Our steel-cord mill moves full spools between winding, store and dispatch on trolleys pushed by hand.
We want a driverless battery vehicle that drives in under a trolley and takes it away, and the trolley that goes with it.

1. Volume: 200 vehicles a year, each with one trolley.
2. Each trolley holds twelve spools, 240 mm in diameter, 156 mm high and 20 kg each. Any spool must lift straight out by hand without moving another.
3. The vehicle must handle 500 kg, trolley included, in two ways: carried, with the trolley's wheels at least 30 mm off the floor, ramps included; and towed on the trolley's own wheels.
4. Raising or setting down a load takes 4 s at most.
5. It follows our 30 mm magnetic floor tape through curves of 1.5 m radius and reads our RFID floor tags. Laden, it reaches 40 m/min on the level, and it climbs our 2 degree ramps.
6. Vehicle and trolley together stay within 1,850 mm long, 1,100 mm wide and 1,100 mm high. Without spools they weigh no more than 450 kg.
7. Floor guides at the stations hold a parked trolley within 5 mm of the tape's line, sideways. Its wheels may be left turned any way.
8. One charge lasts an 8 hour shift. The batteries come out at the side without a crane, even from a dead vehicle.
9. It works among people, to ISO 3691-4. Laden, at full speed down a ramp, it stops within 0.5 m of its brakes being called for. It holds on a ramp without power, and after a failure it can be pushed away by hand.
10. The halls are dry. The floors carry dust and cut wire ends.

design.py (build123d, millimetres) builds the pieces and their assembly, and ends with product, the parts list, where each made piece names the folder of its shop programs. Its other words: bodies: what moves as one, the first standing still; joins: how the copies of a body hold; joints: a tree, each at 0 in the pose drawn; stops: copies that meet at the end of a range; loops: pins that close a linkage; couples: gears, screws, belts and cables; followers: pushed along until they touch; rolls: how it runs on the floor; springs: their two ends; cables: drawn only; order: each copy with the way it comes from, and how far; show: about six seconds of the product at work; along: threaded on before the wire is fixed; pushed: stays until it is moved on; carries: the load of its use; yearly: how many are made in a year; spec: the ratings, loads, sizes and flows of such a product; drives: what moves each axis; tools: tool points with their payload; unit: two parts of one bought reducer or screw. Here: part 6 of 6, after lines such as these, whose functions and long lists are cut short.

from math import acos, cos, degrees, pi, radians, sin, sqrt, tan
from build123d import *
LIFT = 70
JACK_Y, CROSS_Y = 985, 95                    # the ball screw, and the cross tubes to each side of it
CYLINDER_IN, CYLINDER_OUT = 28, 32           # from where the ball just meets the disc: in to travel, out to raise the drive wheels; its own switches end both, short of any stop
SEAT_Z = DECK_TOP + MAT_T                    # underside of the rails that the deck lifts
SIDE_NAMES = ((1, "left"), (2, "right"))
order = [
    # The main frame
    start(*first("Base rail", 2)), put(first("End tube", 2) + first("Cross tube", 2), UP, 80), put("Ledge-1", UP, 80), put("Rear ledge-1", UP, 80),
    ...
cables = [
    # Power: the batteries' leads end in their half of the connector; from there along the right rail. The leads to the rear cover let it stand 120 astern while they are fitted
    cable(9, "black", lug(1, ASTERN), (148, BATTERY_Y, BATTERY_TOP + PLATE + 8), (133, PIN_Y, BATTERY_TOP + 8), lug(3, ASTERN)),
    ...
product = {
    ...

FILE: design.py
    # A 400 W motor gives 1.27 N m, and twice that for a moment. Wheels: x 30 x 0.8. Deck: x 5 x 2 x 0.85, on a lead of 5 at 0.8
    "drives": [
        *[{"joint": f"{side} wheel", "by": [f"Wheel gearmotor-{k}", f"Wheel gearmotor shaft-{k}"], "rated": 30, "peak": 60, "speed": 570, "brake": True}
              for k, side in SIDE_NAMES],
        {"joint": "lift", "by": ["Lift gearmotor-1", "Lift gearmotor shaft-1"], "rated": 10000, "peak": 20000, "speed": 25, "brake": True},
        {"joint": "pin crank", "by": ["Pin gearmotor-1", "Pin gearmotor shaft-1"], "rated": 8, "peak": 10, "speed": 180, "brake": True},
        {"joint": "drive lift", "by": ["Electric cylinder-1", "Electric cylinder rod-1"], "rated": 2500, "peak": 2750, "speed": 8, "brake": True},
    ],
    "tools": [{"on": "Mat-1", "at": [0, JACK_Y, SEAT_Z], "payload_kg": 500}],
    "carries": [{"on": ["Mat-1"], "newtons": 4900}],
    "cables": cables,
    "order": order,
    "show": [
        {"move": {"lift": -LIFT}, "seconds": 1.2}, {"move": {"pin crank": 180}, "seconds": 0.6},
        {"move": {"drive lift": CYLINDER_OUT}, "seconds": 0.6}, {"move": {"drive lift": 0}, "seconds": 0.6},
        {"move": {"pin crank": 0}, "seconds": 0.6}, {"move": {"lift": 0}, "seconds": 1.2},
        {"move": {"column.turn": 45}, "seconds": 0.5}, {"move": {"column.turn": 0}, "seconds": 0.5}, {"light": True, "seconds": 0.3},
        {"move": {"roll": 900}, "seconds": 2},
    ],
    "spec": {"grams": 340000, "volts": 24, "run_hours": 8},
}
